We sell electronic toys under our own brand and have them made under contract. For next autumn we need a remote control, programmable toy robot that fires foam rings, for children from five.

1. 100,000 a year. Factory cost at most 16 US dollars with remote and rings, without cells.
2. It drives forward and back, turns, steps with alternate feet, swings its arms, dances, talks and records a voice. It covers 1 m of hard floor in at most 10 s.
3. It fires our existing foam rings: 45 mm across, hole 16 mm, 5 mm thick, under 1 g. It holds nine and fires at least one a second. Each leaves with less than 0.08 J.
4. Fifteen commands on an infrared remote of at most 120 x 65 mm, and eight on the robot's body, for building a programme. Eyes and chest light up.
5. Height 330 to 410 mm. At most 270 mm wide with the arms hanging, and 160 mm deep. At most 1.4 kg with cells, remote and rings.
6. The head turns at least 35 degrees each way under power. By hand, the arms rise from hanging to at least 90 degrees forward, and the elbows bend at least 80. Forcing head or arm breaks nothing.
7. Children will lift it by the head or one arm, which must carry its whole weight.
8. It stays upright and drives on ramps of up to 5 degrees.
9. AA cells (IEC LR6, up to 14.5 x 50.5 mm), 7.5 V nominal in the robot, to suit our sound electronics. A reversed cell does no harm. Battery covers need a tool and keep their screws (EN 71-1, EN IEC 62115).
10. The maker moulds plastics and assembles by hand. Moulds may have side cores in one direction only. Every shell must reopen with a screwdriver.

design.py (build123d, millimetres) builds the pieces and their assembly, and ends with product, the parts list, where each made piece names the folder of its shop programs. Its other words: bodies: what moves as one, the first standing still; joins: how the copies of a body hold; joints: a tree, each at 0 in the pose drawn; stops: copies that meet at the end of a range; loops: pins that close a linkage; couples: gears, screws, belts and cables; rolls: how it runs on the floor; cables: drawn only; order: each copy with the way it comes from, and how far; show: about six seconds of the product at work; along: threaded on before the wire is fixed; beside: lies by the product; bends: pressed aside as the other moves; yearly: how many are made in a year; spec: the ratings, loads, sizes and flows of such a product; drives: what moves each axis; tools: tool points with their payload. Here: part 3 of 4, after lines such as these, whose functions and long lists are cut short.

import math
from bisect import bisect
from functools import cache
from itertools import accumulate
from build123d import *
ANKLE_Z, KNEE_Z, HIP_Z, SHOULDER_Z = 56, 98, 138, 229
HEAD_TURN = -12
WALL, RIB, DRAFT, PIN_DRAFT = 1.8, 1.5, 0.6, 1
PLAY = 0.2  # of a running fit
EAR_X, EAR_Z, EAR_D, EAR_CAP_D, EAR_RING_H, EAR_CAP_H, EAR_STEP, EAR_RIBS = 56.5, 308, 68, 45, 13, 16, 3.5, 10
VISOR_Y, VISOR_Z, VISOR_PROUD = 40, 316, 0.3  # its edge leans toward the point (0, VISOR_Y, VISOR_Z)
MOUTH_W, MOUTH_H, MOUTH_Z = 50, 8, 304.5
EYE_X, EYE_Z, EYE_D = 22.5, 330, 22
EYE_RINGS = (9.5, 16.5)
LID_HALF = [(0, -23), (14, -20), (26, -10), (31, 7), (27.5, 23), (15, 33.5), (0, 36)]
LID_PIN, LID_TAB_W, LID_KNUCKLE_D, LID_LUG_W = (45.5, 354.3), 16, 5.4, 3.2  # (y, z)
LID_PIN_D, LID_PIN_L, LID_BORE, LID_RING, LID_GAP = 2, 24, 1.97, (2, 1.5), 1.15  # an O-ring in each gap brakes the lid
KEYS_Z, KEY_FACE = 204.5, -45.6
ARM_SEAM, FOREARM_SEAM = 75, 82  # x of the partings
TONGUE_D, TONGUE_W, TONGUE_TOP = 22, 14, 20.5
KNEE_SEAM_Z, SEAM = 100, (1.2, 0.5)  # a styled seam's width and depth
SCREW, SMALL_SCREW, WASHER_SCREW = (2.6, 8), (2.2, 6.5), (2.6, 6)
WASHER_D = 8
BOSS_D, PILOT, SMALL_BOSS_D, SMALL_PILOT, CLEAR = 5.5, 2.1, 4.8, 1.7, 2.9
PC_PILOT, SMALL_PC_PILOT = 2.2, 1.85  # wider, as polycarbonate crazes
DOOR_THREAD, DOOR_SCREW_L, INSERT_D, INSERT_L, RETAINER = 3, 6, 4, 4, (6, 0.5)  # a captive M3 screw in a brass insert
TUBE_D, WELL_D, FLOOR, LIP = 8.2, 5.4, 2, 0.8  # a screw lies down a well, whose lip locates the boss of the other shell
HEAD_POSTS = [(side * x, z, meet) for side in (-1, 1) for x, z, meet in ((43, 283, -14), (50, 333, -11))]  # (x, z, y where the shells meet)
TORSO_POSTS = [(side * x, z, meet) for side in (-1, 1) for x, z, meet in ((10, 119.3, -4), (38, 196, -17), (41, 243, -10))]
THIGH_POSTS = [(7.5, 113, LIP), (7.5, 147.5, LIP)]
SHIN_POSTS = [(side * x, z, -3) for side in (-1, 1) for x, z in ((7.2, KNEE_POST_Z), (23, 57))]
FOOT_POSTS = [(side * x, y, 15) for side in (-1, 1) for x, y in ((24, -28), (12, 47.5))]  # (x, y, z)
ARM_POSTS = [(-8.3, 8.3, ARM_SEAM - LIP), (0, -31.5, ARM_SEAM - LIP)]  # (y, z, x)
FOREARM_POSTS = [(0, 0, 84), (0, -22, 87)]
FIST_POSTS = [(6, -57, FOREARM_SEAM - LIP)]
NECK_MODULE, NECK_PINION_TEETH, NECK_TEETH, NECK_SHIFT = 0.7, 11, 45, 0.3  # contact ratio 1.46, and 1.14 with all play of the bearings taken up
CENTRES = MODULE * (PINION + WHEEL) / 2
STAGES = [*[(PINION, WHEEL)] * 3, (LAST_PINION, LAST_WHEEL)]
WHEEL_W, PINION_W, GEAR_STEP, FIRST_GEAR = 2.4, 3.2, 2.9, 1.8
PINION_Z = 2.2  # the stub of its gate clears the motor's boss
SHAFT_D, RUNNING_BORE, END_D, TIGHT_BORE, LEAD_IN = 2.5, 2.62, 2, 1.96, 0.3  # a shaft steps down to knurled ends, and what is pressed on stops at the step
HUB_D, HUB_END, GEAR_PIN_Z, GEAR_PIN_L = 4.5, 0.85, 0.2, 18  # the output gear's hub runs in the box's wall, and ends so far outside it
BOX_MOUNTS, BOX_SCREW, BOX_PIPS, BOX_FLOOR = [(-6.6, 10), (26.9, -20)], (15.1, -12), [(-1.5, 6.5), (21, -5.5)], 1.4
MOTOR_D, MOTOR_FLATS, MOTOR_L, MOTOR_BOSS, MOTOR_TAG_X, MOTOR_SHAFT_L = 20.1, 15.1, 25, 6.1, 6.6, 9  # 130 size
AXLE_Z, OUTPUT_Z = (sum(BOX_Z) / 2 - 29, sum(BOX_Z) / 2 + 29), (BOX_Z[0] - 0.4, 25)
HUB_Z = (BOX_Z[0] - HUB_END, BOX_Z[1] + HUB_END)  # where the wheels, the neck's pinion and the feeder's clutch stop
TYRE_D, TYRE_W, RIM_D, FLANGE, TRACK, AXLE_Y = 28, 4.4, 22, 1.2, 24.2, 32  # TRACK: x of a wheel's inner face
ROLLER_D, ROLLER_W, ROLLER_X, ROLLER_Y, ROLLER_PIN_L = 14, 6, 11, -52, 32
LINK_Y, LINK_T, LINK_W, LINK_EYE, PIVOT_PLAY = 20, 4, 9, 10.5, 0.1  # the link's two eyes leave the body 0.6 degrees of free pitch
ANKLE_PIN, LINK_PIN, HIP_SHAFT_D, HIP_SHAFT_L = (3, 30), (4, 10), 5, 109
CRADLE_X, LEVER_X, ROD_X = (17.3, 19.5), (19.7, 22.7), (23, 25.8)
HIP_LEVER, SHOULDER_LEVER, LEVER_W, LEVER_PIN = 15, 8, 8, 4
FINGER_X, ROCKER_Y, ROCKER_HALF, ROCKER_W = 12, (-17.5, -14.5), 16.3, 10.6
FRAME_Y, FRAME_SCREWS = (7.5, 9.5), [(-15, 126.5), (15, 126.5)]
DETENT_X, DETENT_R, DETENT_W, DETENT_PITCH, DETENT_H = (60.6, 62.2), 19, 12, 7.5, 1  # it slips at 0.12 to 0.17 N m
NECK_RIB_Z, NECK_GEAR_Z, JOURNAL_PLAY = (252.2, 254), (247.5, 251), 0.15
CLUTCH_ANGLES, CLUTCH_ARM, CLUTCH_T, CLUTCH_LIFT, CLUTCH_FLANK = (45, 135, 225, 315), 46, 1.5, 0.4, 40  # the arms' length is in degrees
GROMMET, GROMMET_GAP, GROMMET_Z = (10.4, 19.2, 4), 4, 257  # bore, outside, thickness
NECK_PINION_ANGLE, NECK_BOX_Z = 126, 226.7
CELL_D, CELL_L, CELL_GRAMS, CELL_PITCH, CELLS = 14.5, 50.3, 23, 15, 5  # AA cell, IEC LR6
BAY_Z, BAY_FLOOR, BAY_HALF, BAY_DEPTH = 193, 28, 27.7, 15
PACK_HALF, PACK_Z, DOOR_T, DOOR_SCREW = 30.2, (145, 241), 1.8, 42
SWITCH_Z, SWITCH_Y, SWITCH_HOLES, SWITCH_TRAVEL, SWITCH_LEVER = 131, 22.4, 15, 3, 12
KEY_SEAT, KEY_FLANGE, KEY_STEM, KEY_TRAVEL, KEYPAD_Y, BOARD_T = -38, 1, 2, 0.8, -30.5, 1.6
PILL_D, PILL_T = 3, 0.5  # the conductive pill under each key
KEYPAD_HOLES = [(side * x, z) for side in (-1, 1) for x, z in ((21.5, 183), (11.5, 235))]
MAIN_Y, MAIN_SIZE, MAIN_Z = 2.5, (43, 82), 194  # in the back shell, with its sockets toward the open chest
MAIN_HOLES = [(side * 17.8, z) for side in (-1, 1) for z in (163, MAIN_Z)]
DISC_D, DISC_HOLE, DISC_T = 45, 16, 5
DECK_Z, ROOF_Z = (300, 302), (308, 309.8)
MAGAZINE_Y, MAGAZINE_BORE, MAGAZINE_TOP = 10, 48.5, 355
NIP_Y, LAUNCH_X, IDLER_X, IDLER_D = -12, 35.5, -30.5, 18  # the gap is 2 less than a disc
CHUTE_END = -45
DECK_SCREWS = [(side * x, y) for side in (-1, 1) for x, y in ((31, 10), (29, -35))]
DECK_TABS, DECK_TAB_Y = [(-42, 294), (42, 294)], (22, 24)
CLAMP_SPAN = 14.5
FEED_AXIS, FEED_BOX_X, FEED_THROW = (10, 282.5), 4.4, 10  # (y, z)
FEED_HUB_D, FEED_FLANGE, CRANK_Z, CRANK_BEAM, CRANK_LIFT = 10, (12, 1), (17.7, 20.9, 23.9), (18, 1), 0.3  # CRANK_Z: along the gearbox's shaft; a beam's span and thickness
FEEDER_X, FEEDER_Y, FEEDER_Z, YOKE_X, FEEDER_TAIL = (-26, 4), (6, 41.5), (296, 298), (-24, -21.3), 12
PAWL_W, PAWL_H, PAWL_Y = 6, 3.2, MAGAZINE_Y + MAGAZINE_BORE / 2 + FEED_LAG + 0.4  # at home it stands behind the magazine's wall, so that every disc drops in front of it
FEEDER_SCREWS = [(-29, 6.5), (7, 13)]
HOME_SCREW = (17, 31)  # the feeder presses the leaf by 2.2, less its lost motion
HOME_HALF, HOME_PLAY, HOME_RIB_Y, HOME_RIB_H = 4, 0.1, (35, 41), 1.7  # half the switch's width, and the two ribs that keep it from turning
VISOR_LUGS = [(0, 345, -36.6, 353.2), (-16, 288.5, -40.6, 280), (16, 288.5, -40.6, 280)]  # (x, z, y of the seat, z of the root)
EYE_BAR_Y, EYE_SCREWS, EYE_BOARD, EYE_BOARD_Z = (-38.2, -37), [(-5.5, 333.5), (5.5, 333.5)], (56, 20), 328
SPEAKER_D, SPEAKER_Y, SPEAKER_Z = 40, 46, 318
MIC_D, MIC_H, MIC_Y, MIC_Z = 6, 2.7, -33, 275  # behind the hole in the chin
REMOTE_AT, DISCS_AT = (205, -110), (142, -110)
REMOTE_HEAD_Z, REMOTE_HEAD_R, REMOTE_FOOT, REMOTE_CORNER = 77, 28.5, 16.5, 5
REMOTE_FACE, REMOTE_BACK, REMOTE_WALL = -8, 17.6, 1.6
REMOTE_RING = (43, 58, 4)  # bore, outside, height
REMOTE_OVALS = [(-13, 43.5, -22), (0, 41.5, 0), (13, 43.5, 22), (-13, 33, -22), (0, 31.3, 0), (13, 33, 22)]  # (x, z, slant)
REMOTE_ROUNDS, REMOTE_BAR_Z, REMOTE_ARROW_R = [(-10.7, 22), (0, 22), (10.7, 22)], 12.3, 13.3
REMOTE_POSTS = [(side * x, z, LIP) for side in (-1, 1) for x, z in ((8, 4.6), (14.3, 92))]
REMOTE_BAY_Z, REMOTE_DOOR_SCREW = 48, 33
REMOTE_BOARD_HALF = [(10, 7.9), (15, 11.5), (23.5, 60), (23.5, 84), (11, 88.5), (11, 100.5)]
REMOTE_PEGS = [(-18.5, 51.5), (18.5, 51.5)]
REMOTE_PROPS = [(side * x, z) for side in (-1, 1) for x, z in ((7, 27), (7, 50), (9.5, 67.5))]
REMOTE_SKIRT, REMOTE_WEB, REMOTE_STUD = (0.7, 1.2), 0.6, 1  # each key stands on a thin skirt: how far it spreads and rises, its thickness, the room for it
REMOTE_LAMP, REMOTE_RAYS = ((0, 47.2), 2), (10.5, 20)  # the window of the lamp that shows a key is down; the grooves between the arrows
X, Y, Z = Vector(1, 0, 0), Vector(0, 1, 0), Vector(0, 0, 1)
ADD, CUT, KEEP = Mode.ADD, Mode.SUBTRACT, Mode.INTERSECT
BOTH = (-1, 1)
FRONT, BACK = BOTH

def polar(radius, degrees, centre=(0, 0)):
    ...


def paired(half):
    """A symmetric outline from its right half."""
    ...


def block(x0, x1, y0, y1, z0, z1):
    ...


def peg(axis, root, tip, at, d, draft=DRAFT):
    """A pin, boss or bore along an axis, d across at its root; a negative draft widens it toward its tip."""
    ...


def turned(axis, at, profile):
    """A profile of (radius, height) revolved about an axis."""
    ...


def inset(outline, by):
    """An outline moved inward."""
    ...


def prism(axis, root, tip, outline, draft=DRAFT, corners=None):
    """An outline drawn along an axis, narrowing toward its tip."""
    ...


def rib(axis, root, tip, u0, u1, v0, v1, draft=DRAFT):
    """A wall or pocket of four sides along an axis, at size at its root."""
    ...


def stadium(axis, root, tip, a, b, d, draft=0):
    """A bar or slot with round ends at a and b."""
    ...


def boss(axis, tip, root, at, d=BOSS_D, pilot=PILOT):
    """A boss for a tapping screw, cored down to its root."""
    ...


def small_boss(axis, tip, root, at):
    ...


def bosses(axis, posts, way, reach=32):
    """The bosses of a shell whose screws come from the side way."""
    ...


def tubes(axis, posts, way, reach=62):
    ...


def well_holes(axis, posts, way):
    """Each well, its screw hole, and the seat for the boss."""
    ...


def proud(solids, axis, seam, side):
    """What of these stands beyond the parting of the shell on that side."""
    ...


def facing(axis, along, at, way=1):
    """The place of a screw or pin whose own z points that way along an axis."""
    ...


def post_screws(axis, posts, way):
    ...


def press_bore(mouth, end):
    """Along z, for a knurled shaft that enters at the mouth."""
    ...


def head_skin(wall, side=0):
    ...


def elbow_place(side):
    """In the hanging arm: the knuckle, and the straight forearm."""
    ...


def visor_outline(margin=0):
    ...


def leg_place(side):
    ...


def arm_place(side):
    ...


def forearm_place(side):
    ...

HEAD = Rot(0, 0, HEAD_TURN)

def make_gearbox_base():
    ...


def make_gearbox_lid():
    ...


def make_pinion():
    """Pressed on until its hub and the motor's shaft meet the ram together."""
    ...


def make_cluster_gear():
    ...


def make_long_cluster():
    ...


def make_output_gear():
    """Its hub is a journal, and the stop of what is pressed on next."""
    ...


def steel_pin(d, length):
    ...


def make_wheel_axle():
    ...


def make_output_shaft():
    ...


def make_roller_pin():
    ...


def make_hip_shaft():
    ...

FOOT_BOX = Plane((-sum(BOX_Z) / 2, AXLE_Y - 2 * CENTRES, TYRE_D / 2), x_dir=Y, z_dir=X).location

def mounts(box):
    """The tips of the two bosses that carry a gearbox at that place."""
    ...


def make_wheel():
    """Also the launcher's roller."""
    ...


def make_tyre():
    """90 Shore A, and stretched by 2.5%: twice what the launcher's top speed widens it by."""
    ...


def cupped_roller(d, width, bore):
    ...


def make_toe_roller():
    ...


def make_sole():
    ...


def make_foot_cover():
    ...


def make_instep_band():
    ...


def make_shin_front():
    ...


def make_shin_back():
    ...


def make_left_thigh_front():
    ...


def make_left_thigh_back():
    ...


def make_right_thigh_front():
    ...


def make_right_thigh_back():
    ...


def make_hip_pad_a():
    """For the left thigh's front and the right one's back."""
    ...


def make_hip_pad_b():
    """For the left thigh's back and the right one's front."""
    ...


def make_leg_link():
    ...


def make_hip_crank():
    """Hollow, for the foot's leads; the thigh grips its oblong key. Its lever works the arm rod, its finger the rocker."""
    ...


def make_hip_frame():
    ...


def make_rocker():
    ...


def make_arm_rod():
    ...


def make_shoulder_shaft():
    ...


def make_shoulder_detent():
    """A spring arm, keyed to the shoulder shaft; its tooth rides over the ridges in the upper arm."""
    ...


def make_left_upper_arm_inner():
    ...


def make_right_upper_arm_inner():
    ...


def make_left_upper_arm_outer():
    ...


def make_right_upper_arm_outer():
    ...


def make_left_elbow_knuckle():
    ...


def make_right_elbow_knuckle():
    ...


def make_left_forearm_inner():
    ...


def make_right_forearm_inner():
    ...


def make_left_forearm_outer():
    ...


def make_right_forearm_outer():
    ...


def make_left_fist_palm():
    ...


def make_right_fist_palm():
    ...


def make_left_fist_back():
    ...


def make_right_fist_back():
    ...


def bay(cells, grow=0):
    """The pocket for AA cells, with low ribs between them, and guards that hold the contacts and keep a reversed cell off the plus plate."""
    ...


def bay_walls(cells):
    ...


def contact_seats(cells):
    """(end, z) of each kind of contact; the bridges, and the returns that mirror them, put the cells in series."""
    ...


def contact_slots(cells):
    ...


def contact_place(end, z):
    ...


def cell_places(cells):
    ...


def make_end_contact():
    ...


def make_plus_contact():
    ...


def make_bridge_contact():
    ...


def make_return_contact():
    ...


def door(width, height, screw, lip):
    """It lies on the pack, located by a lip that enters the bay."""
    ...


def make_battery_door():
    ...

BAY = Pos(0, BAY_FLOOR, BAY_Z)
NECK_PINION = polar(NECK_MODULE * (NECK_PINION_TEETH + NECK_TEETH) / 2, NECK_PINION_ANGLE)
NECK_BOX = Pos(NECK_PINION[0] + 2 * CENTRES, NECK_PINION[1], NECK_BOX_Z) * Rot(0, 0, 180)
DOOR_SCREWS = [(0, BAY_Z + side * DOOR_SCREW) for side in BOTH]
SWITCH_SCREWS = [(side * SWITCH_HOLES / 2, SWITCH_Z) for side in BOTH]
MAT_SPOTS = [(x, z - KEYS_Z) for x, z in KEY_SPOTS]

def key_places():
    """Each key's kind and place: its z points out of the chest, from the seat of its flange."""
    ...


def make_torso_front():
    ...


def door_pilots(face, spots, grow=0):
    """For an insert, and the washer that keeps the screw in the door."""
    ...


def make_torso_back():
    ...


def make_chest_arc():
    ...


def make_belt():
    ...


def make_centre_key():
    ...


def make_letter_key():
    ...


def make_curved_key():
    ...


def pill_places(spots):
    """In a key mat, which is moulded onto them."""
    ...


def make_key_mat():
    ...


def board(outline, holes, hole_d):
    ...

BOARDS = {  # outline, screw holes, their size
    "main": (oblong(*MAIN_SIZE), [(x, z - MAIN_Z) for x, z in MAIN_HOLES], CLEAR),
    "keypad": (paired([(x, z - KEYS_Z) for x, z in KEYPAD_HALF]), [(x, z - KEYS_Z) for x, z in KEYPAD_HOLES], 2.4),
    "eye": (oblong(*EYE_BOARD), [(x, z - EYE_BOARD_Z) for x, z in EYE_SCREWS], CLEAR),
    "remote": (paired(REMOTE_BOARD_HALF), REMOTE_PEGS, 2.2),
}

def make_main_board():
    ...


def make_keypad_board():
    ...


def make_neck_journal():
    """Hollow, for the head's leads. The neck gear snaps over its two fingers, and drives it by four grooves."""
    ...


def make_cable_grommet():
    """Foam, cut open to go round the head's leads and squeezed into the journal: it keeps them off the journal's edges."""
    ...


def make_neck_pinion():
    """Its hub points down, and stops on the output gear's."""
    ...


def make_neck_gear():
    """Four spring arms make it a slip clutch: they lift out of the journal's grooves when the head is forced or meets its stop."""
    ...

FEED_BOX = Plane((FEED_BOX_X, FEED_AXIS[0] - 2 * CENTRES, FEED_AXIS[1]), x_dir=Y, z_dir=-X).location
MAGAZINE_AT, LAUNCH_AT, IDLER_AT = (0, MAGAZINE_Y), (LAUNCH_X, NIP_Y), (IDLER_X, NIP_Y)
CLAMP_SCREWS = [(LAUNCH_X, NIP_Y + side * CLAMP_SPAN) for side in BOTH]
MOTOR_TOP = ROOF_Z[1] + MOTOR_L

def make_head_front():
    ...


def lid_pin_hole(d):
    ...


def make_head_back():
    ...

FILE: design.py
def eye_holes(grow=0):
    return [peg(Y, -40, -58, (side * EYE_X, EYE_Z), EYE_D + 0.4 + 2 * grow) for side in BOTH]


def make_visor():
    posts = [boss(Y, seat, -56, (x, z), SMALL_BOSS_D, SMALL_PC_PILOT) for x, z, seat, _ in VISOR_LUGS] + [boss(Y, EYE_BAR_Y[0], -56, at, BOSS_D, PC_PILOT) for at in EYE_SCREWS]
    ledges = [rib(Y, CHUTE_END - 8, CHUTE_END + 5, -20, 20, z - 1.2, z + 1.2, 3) for z in (DECK_Z[0] - 1, ROOF_Z[1] + 1)]  # they hold the chute's nose to the mouth
    with BuildPart() as visor:
        add(head_skin(-VISOR_PROUD, FRONT))
        add(visor_outline(-0.12), mode=KEEP)
        add(head_skin(WALL, FRONT) - [*posts, *ledges], mode=CUT)
        add([*eye_holes(), rib(Y, -40, -58, -MOUTH_W / 2, MOUTH_W / 2, MOUTH_Z - MOUTH_H / 2, MOUTH_Z + MOUTH_H / 2)], mode=CUT)
    return visor.part


def make_eye_lenses():
    """Two cups, flush with the visor and ringed, on one bar."""
    eyes, (y0, y1) = [(side * EYE_X, EYE_Z) for side in BOTH], EYE_BAR_Y
    with BuildPart() as lenses:
        for at in eyes:
            add(peg(Y, y1, -58, at, EYE_D + 0.2) & head_skin(-VISOR_PROUD, FRONT))
            add(peg(Y, y1 + 1, -58, at, EYE_D - 3) & head_skin(WALL, FRONT), mode=CUT)
            add([peg(Y, -40, -58, at, d + 1.2, 0) - peg(Y, -40, -58, at, d - 1.2, 0) - head_skin(0.15, FRONT) for d in EYE_RINGS], mode=CUT)
        add(block(-EYE_X, EYE_X, y0, y1, EYE_Z, EYE_Z + 7) - [peg(Y, y0, y1, at, EYE_D - 1.5, 0) for at in eyes])
        add([peg(Y, y0, y1, at, CLEAR, 0) for at in EYE_SCREWS], mode=CUT)
    return lenses.part


def make_eye_board():
    return board(*BOARDS["eye"])


def make_ear_ring():
    r, bore, top, foot, step = EAR_D / 2, EAR_CAP_D / 2, EAR_RING_H, PLAY / 2, EAR_STEP
    with BuildPart() as ring:
        with BuildSketch(Plane.XZ):
            with BuildLine():
                outside = ThreePointArc((r - 0.7, step), (r - 3.2, 0.72 * top), (bore + 2.5, top))
                inside = ThreePointArc((r - WALL, foot), (r - 4.2, 0.6 * top), (bore + 0.6, top - 2.4))
                Polyline(outside @ 0, (r - 0.15, step), (r, foot), inside @ 0)
                Polyline(outside @ 1, (bore + 0.1, top), (bore + 0.1, top - 1.4), (bore - 2.5, top - 1.4), (bore - 2.5, top - 2.9), (bore, top - 2.9), inside @ 1)
            make_face()
        revolve(axis=Axis.Z)
        with PolarLocations(0, EAR_RIBS):
            add(rib(Z, top, step, bore, r, -RIB / 2, RIB / 2) & turned(Z, (0, 0), [(bore + 1.5, step), (r - 1.5, step), (r - 3.7, 0.66 * top), (bore + 2.5, top - 1.2), (bore + 0.3, top - 2)]))  # they show through it
    return ring.part


def make_ear_cap():
    """Its stem passes the head's wall, where a washer-head screw traps it."""
    r, seat, top = EAR_CAP_D / 2, EAR_RING_H - 1.4, EAR_CAP_H
    with BuildPart() as cap:
        with BuildSketch(Plane.XZ):
            with BuildLine():
                outside = ThreePointArc((0, top), (r / 2, top - 0.8), (r, EAR_RING_H + 0.2))
                inside = ThreePointArc((0, top - WALL), (r / 2, top - WALL - 0.8), (r - WALL, seat + 0.3))
                Line(outside @ 0, inside @ 0)
                Polyline(outside @ 1, (r, seat), (r - WALL, seat), inside @ 1)
            make_face()
        revolve(axis=Axis.Z)
        add(boss(Z, -WALL - 0.1, top - WALL + 0.2, (0, 0), BOSS_D - 0.1))
    return cap.part


def make_crown_lid():
    (y, z), r, half = LID_PIN, LID_KNUCKLE_D / 2, LID_TAB_W / 2
    with BuildPart() as lid:
        add(head_skin(-2))
        add(prism(Z, 350, 372, paired(LID_HALF), corners=[]) + peg(Z, 350, 372, (0, LID_HALF[0][1] + 3.5), 13), mode=KEEP)  # with a thumb tab
        add(peg(X, -half, half, LID_PIN, 2 * r, 0))
        add(prism(X, -half, half, [(14, 365), (33, 358.9), polar(r - 0.1, 240, LID_PIN), polar(r - 0.1, 65, LID_PIN), (41, 359.3), (36, 362.8), (30, 365.5), (23, 367.1), (14, 366.8)], 0))
        add([head_skin(-0.1), lid_pin_hole(LID_BORE)], mode=CUT)
    return lid.part


# ---------------------------------------------------------------- disc launcher
def roller_well(grow=0):
    """Its floor keeps the launch roller on the motor's shaft."""
    return peg(Z, DECK_Z[1] + 1, DECK_Z[0] - 0.7 - grow, LAUNCH_AT, TYRE_D + 1 + 2 * grow, 0)


def make_deck():
    (z0, z1), (x0, x1), tail = DECK_Z, FEEDER_X, FEEDER_Y[0] - FEEDER_TAIL - 2 * FEED_THROW
    outline = paired([(26, CHUTE_END), (34, -38), (38, -24), (38, 16), (46, 18), (46, DECK_TAB_Y[1] + 1), (24, 41.5)])
    with BuildPart() as deck:
        add(prism(Z, z0, z1, outline, 0))
        add(peg(Z, z0, z0 - 2.3, LAUNCH_AT, TYRE_D + 4.6) & prism(Z, z0, z0 - 3, outline, 3))
        add([boss(Z, ROOF_Z[0], z1, at) for at in DECK_SCREWS])
        add([peg(Z, z1, z1 + 0.4, IDLER_AT, 7, 0), peg(Z, z1, ROOF_Z[1], IDLER_AT, LEVER_PIN, 0)])
        add([boss(Z, tip.Z, z0, (tip.X, tip.Y)) for tip in mounts(FEED_BOX)])
        add([boss(Z, FEEDER_Z[0] - PLAY, z0, at) for at in FEEDER_SCREWS])
        add(small_boss(Z, z0 - 3.3, z0, HOME_SCREW))
        add([rib(Z, z0, z0 - HOME_RIB_H, *(HOME_SCREW[0] + side * (HOME_HALF + HOME_PLAY + t) for t in (0, RIB)), *HOME_RIB_Y) for side in BOTH])
        add([rib(Z, z0, FEEDER_Z[0], x, x + RIB, y, 34) for x, y in ((x0 - RIB - PLAY, tail), (x1 + PLAY, -12))])  # the feeder's guides
        add([rib(Z, z0, FEEDER_Z[1] + 0.1, x, x + RIB, y, 39) for x, y in ((x0 + 2, tail), (-PAWL_W, -12))])  # and its runners
        add([rib(Z, z0, z - 3.5, x - 4, x + 4, *DECK_TAB_Y) - stadium(Y, 20, 26, (x, z), (x, z - 9), CLEAR) for x, z in DECK_TABS])
        add([peg(Z, z0 - 1, z1, at, PILOT, 0) for at in (*DECK_SCREWS, *FEEDER_SCREWS)] + [peg(Z, z0 - 1, z1, HOME_SCREW, SMALL_PILOT, 0)], mode=CUT)
        add(block(-PAWL_W / 2 - PLAY, PAWL_W / 2 + PLAY, PAWL_Y - 2 * FEED_THROW - 0.6, FEEDER_Y[1] + 1, z0, z1), mode=CUT)
        add(roller_well(), mode=CUT)
    return deck.part


def magazine_bore(grow=0):
    return peg(Z, DECK_Z[1] - 1, MAGAZINE_TOP + 1, MAGAZINE_AT, MAGAZINE_BORE + 2 * grow, PIN_DRAFT)


def clamp_cores(grow=0):
    return [peg(Z, ROOF_Z[0] - 1, MOTOR_TOP - 9 + grow, at, 3.6 + 2 * grow, PIN_DRAFT) for at in CLAMP_SCREWS]


def motor_outline(root, tip, margin, draft):
    """Round the launcher's motor, whose flats face x."""
    half = MOTOR_FLATS / 2 + margin
    return peg(Z, root, tip, LAUNCH_AT, MOTOR_D + 2 * margin, draft) & rib(Z, root, tip, LAUNCH_X - half, LAUNCH_X + half, NIP_Y - 20, NIP_Y + 20, draft)

def make_magazine():
    """The tube for nine discs, on the roof of the chute, which lets only the lowest pass."""
    (z0, z1), deck, r = ROOF_Z, DECK_Z[1], MAGAZINE_BORE / 2
    outline = [(-26, CHUTE_END), (26, CHUTE_END), (34, -38), (40, -31), (46, -20), (46, -3), (35, 14), (20, 14), (-20, 14), (-35, 14), (-35, -36)]
    with BuildPart() as magazine:
        add(prism(Z, z0, z1, outline, 0))
        add(peg(Z, z0, MAGAZINE_TOP, MAGAZINE_AT, MAGAZINE_BORE + 3.2, PIN_DRAFT))
        add(peg(Z, z0, deck, MAGAZINE_AT, MAGAZINE_BORE + 3.2) & rib(Z, z0, deck, -30, 30, MAGAZINE_Y - 8, 50))
        add([rib(Z, z0, deck, side * (r - 0.5), side * (r + 1.2), CHUTE_END + 0.5, NIP_Y - 12) for side in BOTH])
        add(motor_outline(z1, z1 + 12, 1.7, DRAFT))
        add([boss(Z, MOTOR_TOP, z0, at) for at in CLAMP_SCREWS])
        add([magazine_bore(), *clamp_cores(), motor_outline(z1, z1 + 13, 0.05, -DRAFT)], mode=CUT)
        add(rib(Z, deck, z0 - 1, -PAWL_W / 2 - 0.6, PAWL_W / 2 + 0.6, MAGAZINE_Y + 20, 45), mode=CUT)
        add([peg(Z, z0, z1, at, d, 0) for at, d in ((LAUNCH_AT, MOTOR_BOSS + 0.1), (IDLER_AT, LEVER_PIN + PLAY), *((at, CLEAR) for at in DECK_SCREWS))], mode=CUT)
    return magazine.part


def make_motor_clamp():
    with BuildPart() as clamp:
        with BuildSketch():
            SlotCenterToCenter(2 * CLAMP_SPAN, 6.5, rotation=90)
            RectangleRounded(10.5, 21, 2)
            Circle(MOTOR_BOSS / 2 + 0.05, mode=CUT)
            Rectangle(5, 2 * MOTOR_TAG_X + 3, mode=CUT)  # it passes over the tags and their capacitor
            with Locations([(0, side * CLAMP_SPAN) for side in BOTH]):
                Circle(CLEAR / 2, mode=CUT)
        extrude(amount=RIB)
    return clamp.part


def make_idler():
    return cupped_roller(IDLER_D, ROOF_Z[0] - DECK_Z[1] - 0.7, LEVER_PIN + PLAY)


def make_feeder():
    """The pawl pushes the lowest disc into the rollers, and its ramp slips back under the next; the crank's pin runs in the fork, and the tail keeps it from cocking."""
    (x0, x1), (y0, y1), (z0, z1), top = FEEDER_X, FEEDER_Y, FEEDER_Z, DECK_Z[1] + PAWL_H
    pin, gap, low = FEED_AXIS[0] + FEED_THROW, (LEVER_PIN + PLAY) / 2, FEED_AXIS[1] - FEED_THROW - 2.5
    with BuildPart() as feeder:
        add([block(x0, x1, y0, y1, z0, z1), block(x0, x0 + 8, y0 - FEEDER_TAIL, y0, z0, z1)])
        pawl = [(PAWL_Y, z1), (PAWL_Y + 0.1, top), (PAWL_Y + 0.9, top), (y1 - 0.1, DECK_Z[1] - 0.2), (y1, z1)]
        add([prism(X, side * PAWL_W / 2, side * (PAWL_W / 2 - 2), pawl, 0) for side in BOTH])
        for side in BOTH:
            taper = prism(X, x0, x1, [(pin, z0), (pin + side * (gap + 6.5), z0), (pin + side * (gap + 3), low), (pin, low)], 0)
            add(rib(Z, z0, low, *YOKE_X, pin + side * gap, pin + side * (gap + 7), 0.55) & taper)
    return feeder.part


def crank_teeth(z0, z1, lift):
    """The feed crank's two teeth, or the hub's grooves for them."""
    tip, half = FEED_HUB_D / 2 - lift, 1 / math.tan(math.radians(CLUTCH_FLANK))
    return [prism(Z, z0, z1, [(0, side * tip), (-half, side * (tip + 1)), (half, side * (tip + 1))], 0) for side in BOTH]


def make_feed_hub():
    """It drives the feed crank by two grooves, and its flange keeps the crank on."""
    (flange, thick), length = FEED_FLANGE, OUTPUT_Z[1] - HUB_Z[1]
    with BuildPart() as hub:
        add([peg(Z, 0, thick, (0, 0), flange, 0), peg(Z, thick, length, (0, 0), FEED_HUB_D)])
        add(peg(Z, length, RIB, (0, 0), FEED_HUB_D - 2.7) - peg(Z, RIB, length, (0, 0), HUB_D + 0.2), mode=CUT)
        add([press_bore(length, 0), *crank_teeth(thick, length, CRANK_LIFT + 0.05)], mode=CUT)
    return hub.part


def make_feed_crank():
    """A slip clutch: its two long sides are springs, whose teeth lift out of the hub's grooves when something blocks the feeder."""
    (z0, z1, z2), (span, beam), inner = CRANK_Z, CRANK_BEAM, (FEED_HUB_D + PLAY) / 2 + 0.1
    yoke = FEED_BOX_X - YOKE_X[1]
    with BuildPart() as crank:
        with BuildSketch(Plane.XY.offset(z1)):
            Circle(FEED_THROW + 3)
            Rectangle(3 * FEED_THROW, 2 * (inner + beam), mode=KEEP)
            with Locations([(0, side * (inner - 0.5)) for side in BOTH]):
                Rectangle(span, 1, mode=CUT)
        extrude(amount=z2 - z1)
        add(peg(Z, z1, z0, (0, 0), FEED_HUB_D + 3) & rib(Z, z1, z0, -span, span, 1 - inner, inner - 1))  # a longer bearing, which the gearbox backs
        add([peg(Z, z2, yoke - 0.2, (FEED_THROW, 0), 5.6, 0), peg(Z, z2, FEED_BOX_X - YOKE_X[0] + 1.1, (FEED_THROW, 0), LEVER_PIN - 0.1, 0)])
        add([peg(Z, z0, z2, (0, 0), FEED_HUB_D + 0.1, -DRAFT), peg(Z, z1, yoke + 2, (FEED_THROW, 0), 2, PIN_DRAFT)], mode=CUT)
        add(crank_teeth(z1, z2, CRANK_LIFT))
    return crank.part


def make_disc():
    with BuildPart() as disc:
        with BuildSketch():
            Circle(DISC_D / 2)
            Circle(DISC_HOLE / 2, mode=CUT)
        extrude(amount=DISC_T)
    return disc.part


# ---------------------------------------------------------------- remote control
REMOTE_BAY = Pos(0, REMOTE_BACK - BAY_DEPTH, REMOTE_BAY_Z) * Rot(0, 90, 0)
REMOTE_DOOR_SCREWS = [(0, REMOTE_BAY_Z + side * REMOTE_DOOR_SCREW) for side in BOTH]
REMOTE_MAT_Y = REMOTE_FACE + REMOTE_WALL + REMOTE_STUD
REMOTE_KEY_SPOTS = [(0, REMOTE_HEAD_Z), *(polar(REMOTE_ARROW_R, 90 * k, (0, REMOTE_HEAD_Z)) for k in range(4)), *(oval[:2] for oval in REMOTE_OVALS), *REMOTE_ROUNDS, (0, REMOTE_BAR_Z)]
RING_PEGS = [polar(sum(REMOTE_RING[:2]) / 4 - 0.6, angle, (0, REMOTE_HEAD_Z)) for angle in (0, 180, 270)]


def remote_body(wall, side):
    depth, r, foot = (REMOTE_BACK if side == BACK else -REMOTE_FACE) - wall, REMOTE_HEAD_R - wall, REMOTE_FOOT - wall
    plane = Plane((0, -side * wall / 8, 0), x_dir=-side * X, z_dir=side * Y)
    with BuildPart() as body:
        with BuildSketch(plane) as outline:
            with BuildLine():
                lean = math.degrees(math.asin(r / math.hypot(foot, REMOTE_HEAD_Z - wall)) - math.atan2(foot, REMOTE_HEAD_Z - wall))
                head = CenterArc((0, REMOTE_HEAD_Z), r, -lean, 180 + 2 * lean)
                Polyline(head @ 1, (-foot, wall), (foot, wall), head @ 0)
            make_face()
            chamfer(outline.vertices().group_by(Axis.Y)[0], REMOTE_CORNER - 0.55 * wall)
            fillet(outline.vertices().filter_by_position(Axis.Y, -1, 2 * REMOTE_CORNER), 4 - wall)
        extrude(amount=depth + wall / 8, taper=1)
        fillet(body.faces().sort_by(Axis(plane.origin, plane.z_dir))[-1].edges(), 2.6 - wall)
    return body.part


def remote_keys(margin):
    """Fifteen keys: fire, four arrows, six ovals, three rounds and a bar."""
    with BuildSketch() as keys:
        with Locations((0, REMOTE_HEAD_Z)):
            with PolarLocations(REMOTE_ARROW_R, 4):
                Polygon(*inset([(-2.6, -6.5), (5.4, 0), (-2.6, 6.5)], -margin), align=None)
        fillet(keys.vertices(), 1.3 + margin)
        with Locations((0, REMOTE_HEAD_Z)):
            Circle(8 + margin)
        for x, z, slant in REMOTE_OVALS:
            with Locations((x, z)):
                SlotOverall(10.6 + 2 * margin, 7.6 + 2 * margin, rotation=slant)
        with Locations(REMOTE_ROUNDS):
            Circle(3.9 + margin)
        with Locations((0, REMOTE_BAR_Z)):
            SlotOverall(17 + 2 * margin, 6.6 + 2 * margin)
    return keys.sketch


def lamp_notch(grow=0):
    """The infrared diode looks out at the top."""
    return stadium(Z, REMOTE_HEAD_Z + 24, REMOTE_HEAD_Z + 30, (0, -1.8), (0, 2), 4 + 2 * grow)


def make_remote_front():
    posts, inner = bosses(Y, REMOTE_POSTS, 1, 9), REMOTE_FACE + REMOTE_WALL
    with BuildPart() as shell:
        add(remote_body(0, FRONT))
        add(remote_body(REMOTE_WALL, FRONT) - [*posts, *(rib(Y, 0, REMOTE_FACE, x - 2, x + 2, 1, z - 1.8, -0.55) for x, z, _ in REMOTE_POSTS if z < REMOTE_CORNER)], mode=CUT)
        add(proud(posts, Y, 0, FRONT))
        add([peg(Y, inner, REMOTE_MAT_Y + 3.2, at, 2.1) for at in REMOTE_PEGS])
        add([peg(Y, inner, REMOTE_MAT_Y, at, d, 0) for spots, d in ((REMOTE_PEGS, 4), (REMOTE_PROPS, 2.6)) for at in spots])  # they hold the key mat down
        add([stadium(Y, REMOTE_FACE - 1, REMOTE_FACE + SEAM[1], *(polar(r, 45 + 90 * k, (0, REMOTE_HEAD_Z)) for r in REMOTE_RAYS), 1) for k in range(4)], mode=CUT)
        extrude(Plane.XZ.offset(4) * remote_keys(PLAY), 6, mode=CUT)
        add([lamp_notch(), *(peg(Y, inner + 0.5, REMOTE_FACE - 1, at, d, 0) for at, d in (REMOTE_LAMP, *((at, 2.1) for at in RING_PEGS)))], mode=CUT)
    return shell.part


def make_remote_back():
    posts, board_back = tubes(Y, REMOTE_POSTS, 1, 20), REMOTE_MAT_Y + 1 + BOARD_T
    props = [peg(Y, board_back, REMOTE_BACK - BAY_DEPTH - 0.5, at, 2.6, -PIN_DRAFT) for at in REMOTE_PROPS]
    with BuildPart() as shell:
        add(remote_body(0, BACK))
        add(remote_body(REMOTE_WALL, BACK) - [*posts, REMOTE_BAY * bay_walls(2), *(peg(Y, REMOTE_BACK - 7.5, REMOTE_BACK, at, 2 * INSERT_D, -DRAFT) for at in REMOTE_DOOR_SCREWS)], mode=CUT)
        add(props)  # they press the board on the key mat
        add([*well_holes(Y, REMOTE_POSTS, 1), *door_pilots(REMOTE_BACK, REMOTE_DOOR_SCREWS)], mode=CUT)
        add([REMOTE_BAY * cut for cut in (bay(2), *contact_slots(2))], mode=CUT)
    return shell.part


def make_remote_door():
    return door(2 * CELL_PITCH + 3, 2 * REMOTE_DOOR_SCREW + 8, REMOTE_DOOR_SCREW, ([(side * (CELL_PITCH - 0.6), 0) for side in BOTH], (1.2, 40)))


def make_remote_ring():
    r0, r1, height = REMOTE_RING[0] / 2, REMOTE_RING[1] / 2, REMOTE_RING[2]
    with BuildPart() as ring:
        with BuildSketch(Plane.XZ):
            with BuildLine():
                arc = ThreePointArc((r0, 0.8), ((r0 + r1) / 2, height - 0.8), (r1, 0.8))
                Polyline(arc @ 0, (r0, 0), (r1, 0), arc @ 1)
            make_face()
        revolve(axis=Axis.Z)
        add([peg(Z, 0.5, -REMOTE_WALL + 0.1, (x, z - REMOTE_HEAD_Z), 2, 0) for x, z in RING_PEGS])
    return ring.part


def make_remote_keys():
    """Silicone of 40 Shore A: each key's skirt folds under about 2.5 N, and lets its pill down on the board."""
    (spread, rise), top = REMOTE_SKIRT, 1 + REMOTE_STUD + REMOTE_WALL + 1.6

    def skirts(less):
        feet, tops = ((Pos(0, 0, z) * remote_keys(margin - less)).faces() for z, margin in ((1, spread), (1 + rise, 0)))
        return [Solid.make_loft([foot.outer_wire(), tops.sort_by_distance(foot.center())[0].outer_wire()], ruled=True) for foot in feet]

    with BuildPart() as mat:
        with BuildSketch():
            Polygon(*paired(REMOTE_BOARD_HALF), align=None)
            with Locations([*REMOTE_PEGS, REMOTE_LAMP[0]]):
                Circle(1.1, mode=CUT)
        extrude(amount=1)
        add(skirts(0))
        extrude(Pos(0, 0, 1 + rise) * remote_keys(0), top - 1 - rise)
        extrude(remote_keys(spread - REMOTE_WEB), 1, mode=CUT)
        add(skirts(REMOTE_WEB), mode=CUT)
        add([peg(Z, KEY_TRAVEL + PILL_T, 1 + rise, at, PILL_D, -5) for at in REMOTE_KEY_SPOTS])
    return mat.part


def make_remote_board():
    return board(*BOARDS["remote"])


# ---------------------------------------------------------------- bought parts, to their outside sizes
def tapping_screw(d, length, washer=0):
    r, head, flange = d / 2, 0.95 * d, 0.6 * bool(washer)
    with BuildPart() as screw:
        with BuildSketch(Plane.XZ):
            rim = [(washer / 2, 0), (washer / 2, flange), (head, flange)] if washer else [(head, 0)]
            Polygon((0, -length), (0.2 * r, -length), (r, 0.8 * d - length), (r, 0), *rim, (head, flange + 0.45 * d), (0.66 * head, flange + 0.75 * d), (0, flange + 0.75 * d), align=None)
        revolve(axis=Axis.Z)
        with Locations((0, 0, flange + 0.75 * d)), PolarLocations(0, 2, angular_range=180):
            Box(d, 0.22 * d, 0.8 * d, mode=CUT)
    return screw.part


def make_door_screw():
    """ISO 7045."""
    r = DOOR_THREAD / 2
    with BuildPart() as screw:
        add(turned(Z, (0, 0), [(0, -DOOR_SCREW_L), (r - 0.35, -DOOR_SCREW_L), (r, 0.36 - DOOR_SCREW_L), (r, 0), (2.8, 0), (2.8, 1.1), (1.6, 2.4), (0, 2.4)]))
        with Locations((0, 0, 2.4)), PolarLocations(0, 2, angular_range=180):
            Box(2.8, 0.6, 2.6, mode=CUT)
    return screw.part


def bush(bore, outside, length):
    """Below z = 0."""
    with BuildPart() as ring:
        with BuildSketch():
            Circle(outside / 2)
            Circle(bore / 2, mode=CUT)
        extrude(amount=-length)
    return ring.part


def make_carbon_pill():
    with BuildPart() as pill:
        Cylinder(PILL_D / 2, PILL_T, align=(Align.CENTER, Align.CENTER, Align.MAX))
    return pill.part


def make_lid_ring():
    with BuildPart() as ring:
        Torus(sum(LID_RING) / 2, LID_RING[1] / 2)
    return ring.part


def make_motor_capacitor():
    """It lies across a motor's tags."""
    at = (-1.24, -MOTOR_L - 2.7)
    with BuildPart() as capacitor:
        add([peg(X, -1.9, 1.9, at, 2, 0), peg(X, -MOTOR_TAG_X - 0.3, MOTOR_TAG_X + 0.3, at, 0.5, 0)])
    return capacitor.part


def make_wave_washer():
    """Drawn as squeezed, without its waves."""
    with BuildPart() as washer:
        with BuildSketch():
            Circle(6)
            Circle(3.2, mode=CUT)
        extrude(amount=0.5)
    return washer.part


def make_motor():
    with BuildPart() as motor:
        for top, length, less in ((0, MOTOR_L - 5, 0), (5 - MOTOR_L, 5, 1)):  # can and end cap
            with BuildSketch(Plane.XY.offset(top)):
                Circle((MOTOR_D - less) / 2)
                Rectangle(MOTOR_D, MOTOR_FLATS - less, mode=KEEP)
            extrude(amount=-length)
        fillet(motor.faces().sort_by(Axis.Z)[-1].edges(), 0.9)
        add([peg(Z, 0, 1.6, (0, 0), MOTOR_BOSS, 0), peg(Z, -MOTOR_L, -MOTOR_L - 1.5, (0, 0), MOTOR_BOSS, 0)])
        add([block(side * MOTOR_TAG_X - 0.2, side * MOTOR_TAG_X + 0.2, -1, 1, -MOTOR_L - 3, -MOTOR_L) for side in BOTH])
        add(peg(Z, 2, -2.6, (0, 0), END_D + 0.04, 0), mode=CUT)
    return motor.part


def make_motor_shaft():
    with BuildPart() as shaft:
        add(peg(Z, -2.5, MOTOR_SHAFT_L, (0, 0), END_D, 0))
        chamfer(shaft.edges().group_by(Axis.Z)[-1], 0.2)
    return shaft.part


def make_cell():
    """AA, IEC LR6."""
    with BuildPart() as cell:
        with BuildSketch(Plane.XZ):
            Polygon((0, 0), (6.75, 0), (7.15, 0.5), (7.15, 48.6), (6.75, 49.1), (2.55, 49.1), (2.55, CELL_L), (0, CELL_L), align=None)
        revolve(axis=Axis.Z)
    return cell.part


def make_speaker():
    with BuildPart() as speaker:
        with BuildSketch(Plane.XZ):
            Polygon((0, -5.5), (8.5, -5.5), (8.5, -3.5), (16.7, -3.5), (17.1, -1.2), (SPEAKER_D / 2, -1.2), (SPEAKER_D / 2, 0), (17.4, 0), (17.4, -0.5), (6, -2.1), (0, -0.7), align=None)
        revolve(axis=Axis.Z)
        add(block(-3.2, 3.2, 9, 16, -4.1, -3.5))  # solder tags
    return speaker.part


def make_microphone():
    with BuildPart() as capsule:
        Cylinder(MIC_D / 2, MIC_H, align=(Align.CENTER, Align.CENTER, Align.MIN))
    return capsule.part


def make_power_switch():
    """Its plate lies on z = 0, its body and tags below."""
    with BuildPart() as switch:
        add([block(-9.8, 9.8, -2.9, 2.9, -0.5, 0), block(-5.3, 5.3, -2.9, 2.9, -5.5, 0), *(block(x - 0.8, x + 0.8, -0.2, 0.2, -8, -5.5) for x in (-3, 0, 3))])
        add([block(-1.5 - SWITCH_TRAVEL / 2, 1.5 + SWITCH_TRAVEL / 2, -1.55, 1.55, -3, 0), *(peg(Z, -1, 1, (side * SWITCH_HOLES / 2, 0), 2.3, 0) for side in BOTH)], mode=CUT)
    return switch.part


def make_switch_slider():
    with BuildPart() as slider:
        add(block(-1.5, 1.5, -1.5, 1.5, -2.95, SWITCH_LEVER))
    return slider.part


def leaf(y, tip, bent):
    """A leaf of the home switch, as the feeder holds it."""
    front = [(7, y), (-4, y), (tip, y + bent)]
    return prism(Z, -0.7, 1.3, [*front, *((u, v + 0.2) for u, v in front[::-1])], 0)


def make_home_switch():
    """A leaf switch, about its screw."""
    with BuildPart() as switch:
        add([block(-HOME_HALF, HOME_HALF, -3, 4, -1.8, 0), block(-HOME_HALF, HOME_HALF, 4, 11.5, -1.8, 2.5), leaf(8.95, -11, 1.12)])
        add([peg(Z, -2, 1, (0, 0), 2.4, 0), make_home_leaf()], mode=CUT)
    return switch.part


def make_home_leaf():
    """At home, the feeder presses it onto the short leaf."""
    with BuildPart() as long_leaf:
        add(leaf(8.3, -17, 2.89))
    return long_leaf.part


# ---------------------------------------------------------------- where things lie
SIDE = {-1: "right", 1: "left"}
GEARBOXES = {"right foot": leg_place(-1) * FOOT_BOX, "left foot": leg_place(1) * FOOT_BOX, "neck": NECK_BOX, "feed": HEAD * FEED_BOX}
LAUNCH_MOTOR = HEAD * Plane((*LAUNCH_AT, ROOF_Z[1]), x_dir=Y, z_dir=-Z).location
LAUNCH_ROLLER = HEAD * facing(Z, DECK_Z[1] + 0.4 - FLANGE, LAUNCH_AT)
REMOTE = Pos(*REMOTE_AT, 0)
SWITCH = Plane((0, SWITCH_Y, SWITCH_Z), x_dir=X, z_dir=Y).location
MAIN_BOARD = Plane((0, MAIN_Y, MAIN_Z), x_dir=X, z_dir=-Y).location
KEYPAD_BOARD = Plane((0, KEYPAD_Y + BOARD_T, KEYS_Z), x_dir=X, z_dir=-Y).location
KEY_MAT = KEYPAD_BOARD * Pos(0, 0, BOARD_T)
REMOTE_MAT = REMOTE * Plane((0, REMOTE_MAT_Y + 1, 0), x_dir=X, z_dir=-Y).location
EYE_BOARD_AT = HEAD * Plane((0, EYE_BAR_Y[1] + BOARD_T, EYE_BOARD_Z), x_dir=X, z_dir=-Y).location
REMOTE_BOARD = REMOTE * Plane((0, REMOTE_MAT_Y + 1, 0), x_dir=-X, z_dir=Y).location
HOME_SWITCH = HEAD * Pos(*HOME_SCREW, DECK_Z[0] - 3.3)
BAYS = ((BAY, CELLS), (REMOTE * REMOTE_BAY, 2))
DOOR_SEATS = [*(facing(Y, BAY_FLOOR + BAY_DEPTH, at) for at in DOOR_SCREWS), *(REMOTE * facing(Y, REMOTE_BACK, at) for at in REMOTE_DOOR_SCREWS)]


def contact_places(kind):
    return [at * contact_place(*seat) for at, cells in BAYS for seat in contact_seats(cells)[kind]]


def gear_place(stage):
    """In a gearbox: the wheel of that stage, turned into mesh with the pinion before it."""
    angle = 0
    for pinion, wheel in STAGES[:stage]:
        angle = 180 / wheel - angle * pinion / wheel
    return Pos(CENTRES * (2 - stage % 2), 0, FIRST_GEAR + (stage - 1) * GEAR_STEP) * Rot(0, 0, angle)


def neck_pinion_turn():
    """Puts a tooth of the neck's pinion into a gap of the neck gear."""
    pitch = 360 / NECK_TEETH
    off = (NECK_PINION_ANGLE - HEAD_TURN) % pitch - pitch / 2
    return NECK_PINION_ANGLE + 180 + off * NECK_TEETH / NECK_PINION_TEETH


def other_side(side):
    """Takes a piece that is symmetric in z from the left side to the right."""
    return Rot(0, 90 - 90 * side, 0)


def wheel_places():
    return [leg_place(side) * facing(X, way * TRACK, (AXLE_Y, TYRE_D / 2), way) for side in BOTH for way in BOTH] + [LAUNCH_ROLLER]


def rod_place(side):
    return Plane((side * sum(ROD_X) / 2, -HIP_LEVER, HIP_Z), x_dir=(0, HIP_LEVER + SHOULDER_LEVER, SHOULDER_Z - HIP_Z), z_dir=X).location * Pos(0, 0, (ROD_X[0] - ROD_X[1]) / 2)


def shoulder_place(side):
    return Pos(0, 0, SHOULDER_Z) * other_side(side)


def handed(side, axis, along, at, way):
    """A screw of the left limb, or its twin on the right."""
    return facing(X, side * along, at, side * way) if axis.X else facing(axis, along, (side * at[0], at[1]), way)


def limb_screws(place, side, axis, posts, way):
    return [place * handed(side, axis, meet + way * FLOOR, at, way) for *at, meet in posts]


FIXINGS = {  # the places of the screws, by what they fasten
    "Gearbox screw": [box * place for box in GEARBOXES.values() for place in post_screws(Y, [(*BOX_SCREW, LIP)], 1)],
    "Drive screw": [box * facing(Y, BOX_FLOOR, at) for box in GEARBOXES.values() for at in BOX_MOUNTS],
    "Sole screw": [leg_place(side) * place for side in BOTH for place in post_screws(Z, FOOT_POSTS, -1)],
    "Shin screw": [leg_place(side) * place for side in BOTH for place in post_screws(Y, SHIN_POSTS, 1)],
    "Thigh screw": [place for side in BOTH for place in limb_screws(leg_place(side), side, Y, THIGH_POSTS, 1)],
    "Upper arm screw": [place for side in BOTH for place in limb_screws(arm_place(side), side, X, ARM_POSTS, -1)],
    "Forearm screw": [place for side in BOTH for place in limb_screws(forearm_place(side), side, X, FOREARM_POSTS, -1)],
    "Fist screw": [place for side in BOTH for place in limb_screws(forearm_place(side), side, X, FIST_POSTS, -1)],
    "Torso screw": post_screws(Y, TORSO_POSTS, 1),
    "Frame screw": [facing(Y, FRAME_Y[0], at, -1) for at in FRAME_SCREWS],
    "Board screw": [facing(Y, MAIN_Y - BOARD_T, at, -1) for at in MAIN_HOLES],
    "Head screw": [HEAD * place for place in post_screws(Y, HEAD_POSTS, 1)],
    "Deck screw": [HEAD * facing(Y, DECK_TAB_Y[0], at, -1) for at in DECK_TABS],
    "Magazine screw": [HEAD * facing(Z, ROOF_Z[1], at) for at in DECK_SCREWS],
    "Clamp screw": [HEAD * facing(Z, MOTOR_TOP + RIB, at) for at in CLAMP_SCREWS],
    "Eye screw": [HEAD * facing(Y, EYE_BAR_Y[1] + BOARD_T, at) for at in EYE_SCREWS],
    "Remote screw": [REMOTE * place for place in post_screws(Y, REMOTE_POSTS, 1)],
}
SMALL_FIXINGS = {
    "Keypad screw": [facing(Y, KEYPAD_Y + BOARD_T, at) for at in KEYPAD_HOLES],
    "Switch screw": [*(facing(Y, SWITCH_Y - 0.5, at, -1) for at in SWITCH_SCREWS), HOME_SWITCH * facing(Z, -1.8, (0, 0), -1)],
    "Visor screw": [HEAD * facing(Y, seat + WALL, (x, z)) for x, z, seat, _ in VISOR_LUGS],
}
WASHER_FIXINGS = {
    "Rocker screw": [facing(Y, ROCKER_Y[0] - 0.02, (0, HIP_Z), -1)],
    "Detent screw": [handed(side, X, DETENT_X[1], (0, SHOULDER_Z), 1) for side in BOTH],
    "Ear screw": [HEAD * handed(side, X, EAR_X - WALL - 0.1, (0, EAR_Z), -1) for side in BOTH],
    "Feeder screw": [HEAD * facing(Z, FEEDER_Z[0] - PLAY, at, -1) for at in FEEDER_SCREWS],
}

if __name__ == "__main__":
    screw, small_screw, washer_screw = tapping_screw(*SCREW), tapping_screw(*SMALL_SCREW), tapping_screw(*WASHER_SCREW, WASHER_D)
    motor, motor_shaft, pinion, cluster_gear, output_gear = make_motor(), make_motor_shaft(), make_pinion(), make_cluster_gear(), make_output_gear()
    disc, keys = make_disc(), {"centre": make_centre_key(), "letter": make_letter_key(), "curved": make_curved_key()}
    boxes, legs = list(GEARBOXES.values()), [leg_place(side) for side in BOTH]
    ears = [HEAD * facing(X, side * EAR_X, (0, EAR_Z), side) for side in BOTH]
    discs = [*(HEAD * Pos(*MAGAZINE_AT, DECK_Z[1] + k * DISC_T) for k in range(6)), *(Pos(*DISCS_AT, k * DISC_T) for k in range(3))]

    def copies(piece, places):
        return [place * piece for place in places]

    assembly = Compound(children=[
        make_torso_back(),  # Torso back-1
        make_torso_front(),  # Torso front-1
        make_chest_arc(),  # Chest arc-1
        make_belt(),  # Belt-1
        *[place * keys[kind] for kind, place in key_places() if kind == "centre"],  # Centre key
        *[place * keys[kind] for kind, place in key_places() if kind == "letter"],  # Letter key
        *[place * keys[kind] for kind, place in key_places() if kind == "curved"],  # Curved key
        KEY_MAT * make_key_mat(),  # Key mat-1
        *copies(make_carbon_pill(), [mat * place for mat, spots in ((KEY_MAT, MAT_SPOTS), (REMOTE_MAT, REMOTE_KEY_SPOTS)) for place in pill_places(spots)]),  # Carbon pill
        KEYPAD_BOARD * make_keypad_board(),  # Keypad board-1
        MAIN_BOARD * make_main_board(),  # Main board-1
        SWITCH * make_power_switch(),  # Power switch-1
        SWITCH * Pos(SWITCH_TRAVEL / 2, 0, 0) * make_switch_slider(),  # Switch slider-1
        *copies(make_end_contact(), contact_places("End")),  # End contact
        *copies(make_plus_contact(), contact_places("Plus")),  # Plus contact
        *copies(make_bridge_contact(), contact_places("Bridge")),  # Bridge contact
        *copies(make_return_contact(), contact_places("Return")),  # Return contact
        *copies(make_cell(), [at * place for at, cells in BAYS for place in cell_places(cells)]),  # Cell
        Plane((0, BAY_FLOOR + BAY_DEPTH, BAY_Z), x_dir=-X, z_dir=Y).location * make_battery_door(),  # Battery door-1
        *copies(make_gearbox_base(), boxes),  # Gearbox base
        *copies(make_gearbox_lid(), boxes),  # Gearbox lid
        *copies(motor, [*boxes, LAUNCH_MOTOR]),  # Motor
        *copies(motor_shaft, [*boxes, LAUNCH_MOTOR]),  # Motor shaft
        *copies(make_motor_capacitor(), [*boxes, LAUNCH_MOTOR * Rot(0, 0, 180)]),  # Motor capacitor
        *copies(pinion, [box * Pos(0, 0, PINION_Z) for box in boxes]),  # Pinion
        Pos(*NECK_PINION, NECK_BOX_Z + OUTPUT_Z[1]) * Rot(0, 0, neck_pinion_turn()) * Rot(180, 0, 0) * make_neck_pinion(),  # Neck pinion-1
        *copies(cluster_gear, [box * gear_place(stage) for box in boxes for stage in (1, 2)]),  # Cluster gear
        *copies(make_long_cluster(), [box * gear_place(3) for box in boxes]),  # Long cluster
        *copies(output_gear, [box * gear_place(4) for box in boxes]),  # Output gear
        *copies(steel_pin(SHAFT_D, GEAR_PIN_L), [box * Pos(CENTRES, 0, GEAR_PIN_Z) for box in boxes]),  # Gear pin
        *copies(make_wheel_axle(), [box * Pos(2 * CENTRES, 0, AXLE_Z[0]) for box in boxes[:2]]),  # Wheel axle
        *copies(make_output_shaft(), [box * Pos(2 * CENTRES, 0, OUTPUT_Z[0]) for box in boxes[2:]]),  # Output shaft
        *copies(make_wheel(), wheel_places()),  # Wheel
        *copies(make_tyre(), [place * Pos(0, 0, FLANGE) for place in wheel_places()]),  # Tyre
        *copies(make_toe_roller(), [leg * facing(X, way * ROLLER_X, (ROLLER_Y, ROLLER_D / 2), way) for leg in legs for way in BOTH]),  # Toe roller
        *copies(make_roller_pin(), [leg * facing(X, -ROLLER_PIN_L / 2, (ROLLER_Y, ROLLER_D / 2)) for leg in legs]),  # Roller pin
        *copies(make_sole(), legs),  # Sole
        *copies(make_foot_cover(), legs),  # Foot cover
        *copies(make_instep_band(), legs),  # Instep band
        *copies(steel_pin(*ANKLE_PIN), [leg * facing(X, -ANKLE_PIN[1] / 2, (0, ANKLE_Z)) for leg in legs]),  # Ankle pin
        *copies(steel_pin(*LINK_PIN), [leg * facing(X, -LINK_PIN[1] / 2, (LINK_Y, ANKLE_Z)) for leg in legs]),  # Link pin
        *copies(make_leg_link(), [leg * Plane((-LINK_T / 2, LINK_Y, ANKLE_Z), x_dir=Z, z_dir=X).location for leg in legs]),  # Leg link
        *copies(make_shin_front(), legs),  # Shin front

        *copies(make_shin_back(), legs),  # Shin back
        legs[0] * make_right_thigh_front(),  # Right thigh front-1
        legs[0] * make_right_thigh_back(),  # Right thigh back-1
        legs[1] * make_left_thigh_front(),  # Left thigh front-1
        legs[1] * make_left_thigh_back(),  # Left thigh back-1
        *copies(make_hip_pad_a(), [leg_place(side) * Rot(0, 0, 90 - 90 * side) for side in BOTH]),  # Hip pad A
        *copies(make_hip_pad_b(), [leg_place(side) * Rot(0, 0, 90 - 90 * side) for side in BOTH]),  # Hip pad B
        *copies(make_hip_crank(), [Pos(0, 0, HIP_Z) * other_side(side) for side in BOTH]),  # Hip crank
        make_hip_frame(),  # Hip frame-1
        facing(X, -HIP_SHAFT_L / 2, (LINK_Y, HIP_Z)) * make_hip_shaft(),  # Hip shaft-1
        Plane((0, ROCKER_Y[1], HIP_Z), x_dir=X, z_dir=-Y).location * make_rocker(),  # Rocker-1
        *copies(make_arm_rod(), map(rod_place, BOTH)),  # Arm rod
        *copies(make_shoulder_shaft(), map(shoulder_place, BOTH)),  # Shoulder shaft
        *copies(make_shoulder_detent(), [Pos(0, 0, SHOULDER_Z) * Rot(0, 0, 90 - 90 * side) for side in BOTH]),  # Shoulder detent
        arm_place(-1) * make_right_upper_arm_inner(),  # Right upper arm inner-1
        arm_place(-1) * make_right_upper_arm_outer(),  # Right upper arm outer-1
        arm_place(1) * make_left_upper_arm_inner(),  # Left upper arm inner-1
        arm_place(1) * make_left_upper_arm_outer(),  # Left upper arm outer-1
        arm_place(-1) * elbow_place(-1) * make_right_elbow_knuckle(),  # Right elbow knuckle-1
        arm_place(1) * elbow_place(1) * make_left_elbow_knuckle(),  # Left elbow knuckle-1
        *copies(make_wave_washer(), [forearm_place(side) * handed(side, X, ARM_SEAM + TONGUE_W + 0.05, (0, 0), 1) for side in BOTH]),  # Elbow washer
        facing(Y, ROCKER_Y[1] + 0.05, (0, HIP_Z)) * make_wave_washer(),  # Rocker washer-1
        forearm_place(-1) * make_right_forearm_inner(),  # Right forearm inner-1
        forearm_place(-1) * make_right_forearm_outer(),  # Right forearm outer-1
        forearm_place(1) * make_left_forearm_inner(),  # Left forearm inner-1
        forearm_place(1) * make_left_forearm_outer(),  # Left forearm outer-1
        forearm_place(-1) * make_right_fist_palm(),  # Right fist palm-1
        forearm_place(-1) * make_right_fist_back(),  # Right fist back-1
        forearm_place(1) * make_left_fist_palm(),  # Left fist palm-1
        forearm_place(1) * make_left_fist_back(),  # Left fist back-1
        HEAD * make_neck_journal(),  # Neck journal-1
        HEAD * Pos(0, 0, NECK_GEAR_Z[0]) * make_neck_gear(),  # Neck gear-1
        HEAD * Pos(0, 0, GROMMET_Z) * make_cable_grommet(),  # Cable grommet-1
        HEAD * make_head_front(),  # Head front-1
        HEAD * make_head_back(),  # Head back-1
        HEAD * make_visor(),  # Visor-1
        HEAD * make_eye_lenses(),  # Eye lenses-1
        EYE_BOARD_AT * make_eye_board(),  # Eye board-1
        *copies(make_ear_ring(), ears),  # Ear ring
        *copies(make_ear_cap(), ears),  # Ear cap
        HEAD * make_crown_lid(),  # Crown lid-1
        HEAD * facing(X, -LID_PIN_L / 2, LID_PIN) * steel_pin(LID_PIN_D, LID_PIN_L),  # Lid pin-1
        *copies(make_lid_ring(), [HEAD * facing(X, side * (LID_TAB_W + LID_GAP) / 2, LID_PIN) for side in BOTH]),  # Lid ring
        HEAD * Plane((0, SPEAKER_Y, SPEAKER_Z), x_dir=-X, z_dir=Y).location * make_speaker(),  # Speaker-1
        HEAD * facing(Y, MIC_Y, (0, MIC_Z)) * make_microphone(),  # Microphone-1
        HEAD * make_deck(),  # Deck-1
        HEAD * make_magazine(),  # Magazine-1
        HEAD * Pos(*LAUNCH_AT, MOTOR_TOP) * make_motor_clamp(),  # Motor clamp-1
        HEAD * facing(Z, DECK_Z[1] + 0.45, IDLER_AT) * make_idler(),  # Idler-1
        HEAD * make_feeder(),  # Feeder-1
        GEARBOXES["feed"] * Pos(2 * CENTRES, 0, OUTPUT_Z[1]) * Rot(180, 0, 0) * make_feed_hub(),  # Feed hub-1
        GEARBOXES["feed"] * Pos(2 * CENTRES, 0, 0) * make_feed_crank(),  # Feed crank-1
        HOME_SWITCH * make_home_switch(),  # Home switch-1
        HOME_SWITCH * make_home_leaf(),  # Home leaf-1
        *copies(disc, discs[0::3]),  # Red disc
        *copies(disc, discs[1::3]),  # Yellow disc
        *copies(disc, discs[2::3]),  # Green disc
        REMOTE * make_remote_back(),  # Remote back-1
        REMOTE * make_remote_front(),  # Remote front-1
        REMOTE * Plane((0, REMOTE_FACE, REMOTE_HEAD_Z), x_dir=X, z_dir=-Y).location * make_remote_ring(),  # Remote ring-1
        REMOTE_MAT * make_remote_keys(),  # Remote keys-1
        REMOTE_BOARD * make_remote_board(),  # Remote board-1
        REMOTE * Plane((0, REMOTE_BACK, REMOTE_BAY_Z), x_dir=-X, z_dir=Y).location * make_remote_door(),  # Remote door-1
        *copies(screw, FIXINGS["Gearbox screw"]),  # Gearbox screw
        *copies(screw, FIXINGS["Drive screw"]),  # Drive screw
        *copies(screw, FIXINGS["Sole screw"]),  # Sole screw
        *copies(screw, FIXINGS["Shin screw"]),  # Shin screw
        *copies(screw, FIXINGS["Thigh screw"]),  # Thigh screw
        *copies(screw, FIXINGS["Upper arm screw"]),  # Upper arm screw
        *copies(screw, FIXINGS["Forearm screw"]),  # Forearm screw
        *copies(screw, FIXINGS["Fist screw"]),  # Fist screw
        *copies(screw, FIXINGS["Torso screw"]),  # Torso screw
        *copies(screw, FIXINGS["Frame screw"]),  # Frame screw
        *copies(make_door_screw(), [seat * Pos(0, 0, DOOR_T) for seat in DOOR_SEATS]),  # Door screw
        *copies(bush(DOOR_THREAD - 0.04, *RETAINER), DOOR_SEATS),  # Door washer
        *copies(bush(DOOR_THREAD, INSERT_D, INSERT_L), [seat * Pos(0, 0, -RETAINER[1]) for seat in DOOR_SEATS]),  # Door insert
        *copies(screw, FIXINGS["Head screw"]),  # Head screw
        *copies(screw, FIXINGS["Deck screw"]),  # Deck screw
        *copies(screw, FIXINGS["Magazine screw"]),  # Magazine screw
        *copies(screw, FIXINGS["Clamp screw"]),  # Clamp screw
        *copies(screw, FIXINGS["Eye screw"]),  # Eye screw
        *copies(screw, FIXINGS["Remote screw"]),  # Remote screw
        *copies(small_screw, SMALL_FIXINGS["Keypad screw"]),  # Keypad screw
        *copies(screw, FIXINGS["Board screw"]),  # Board screw
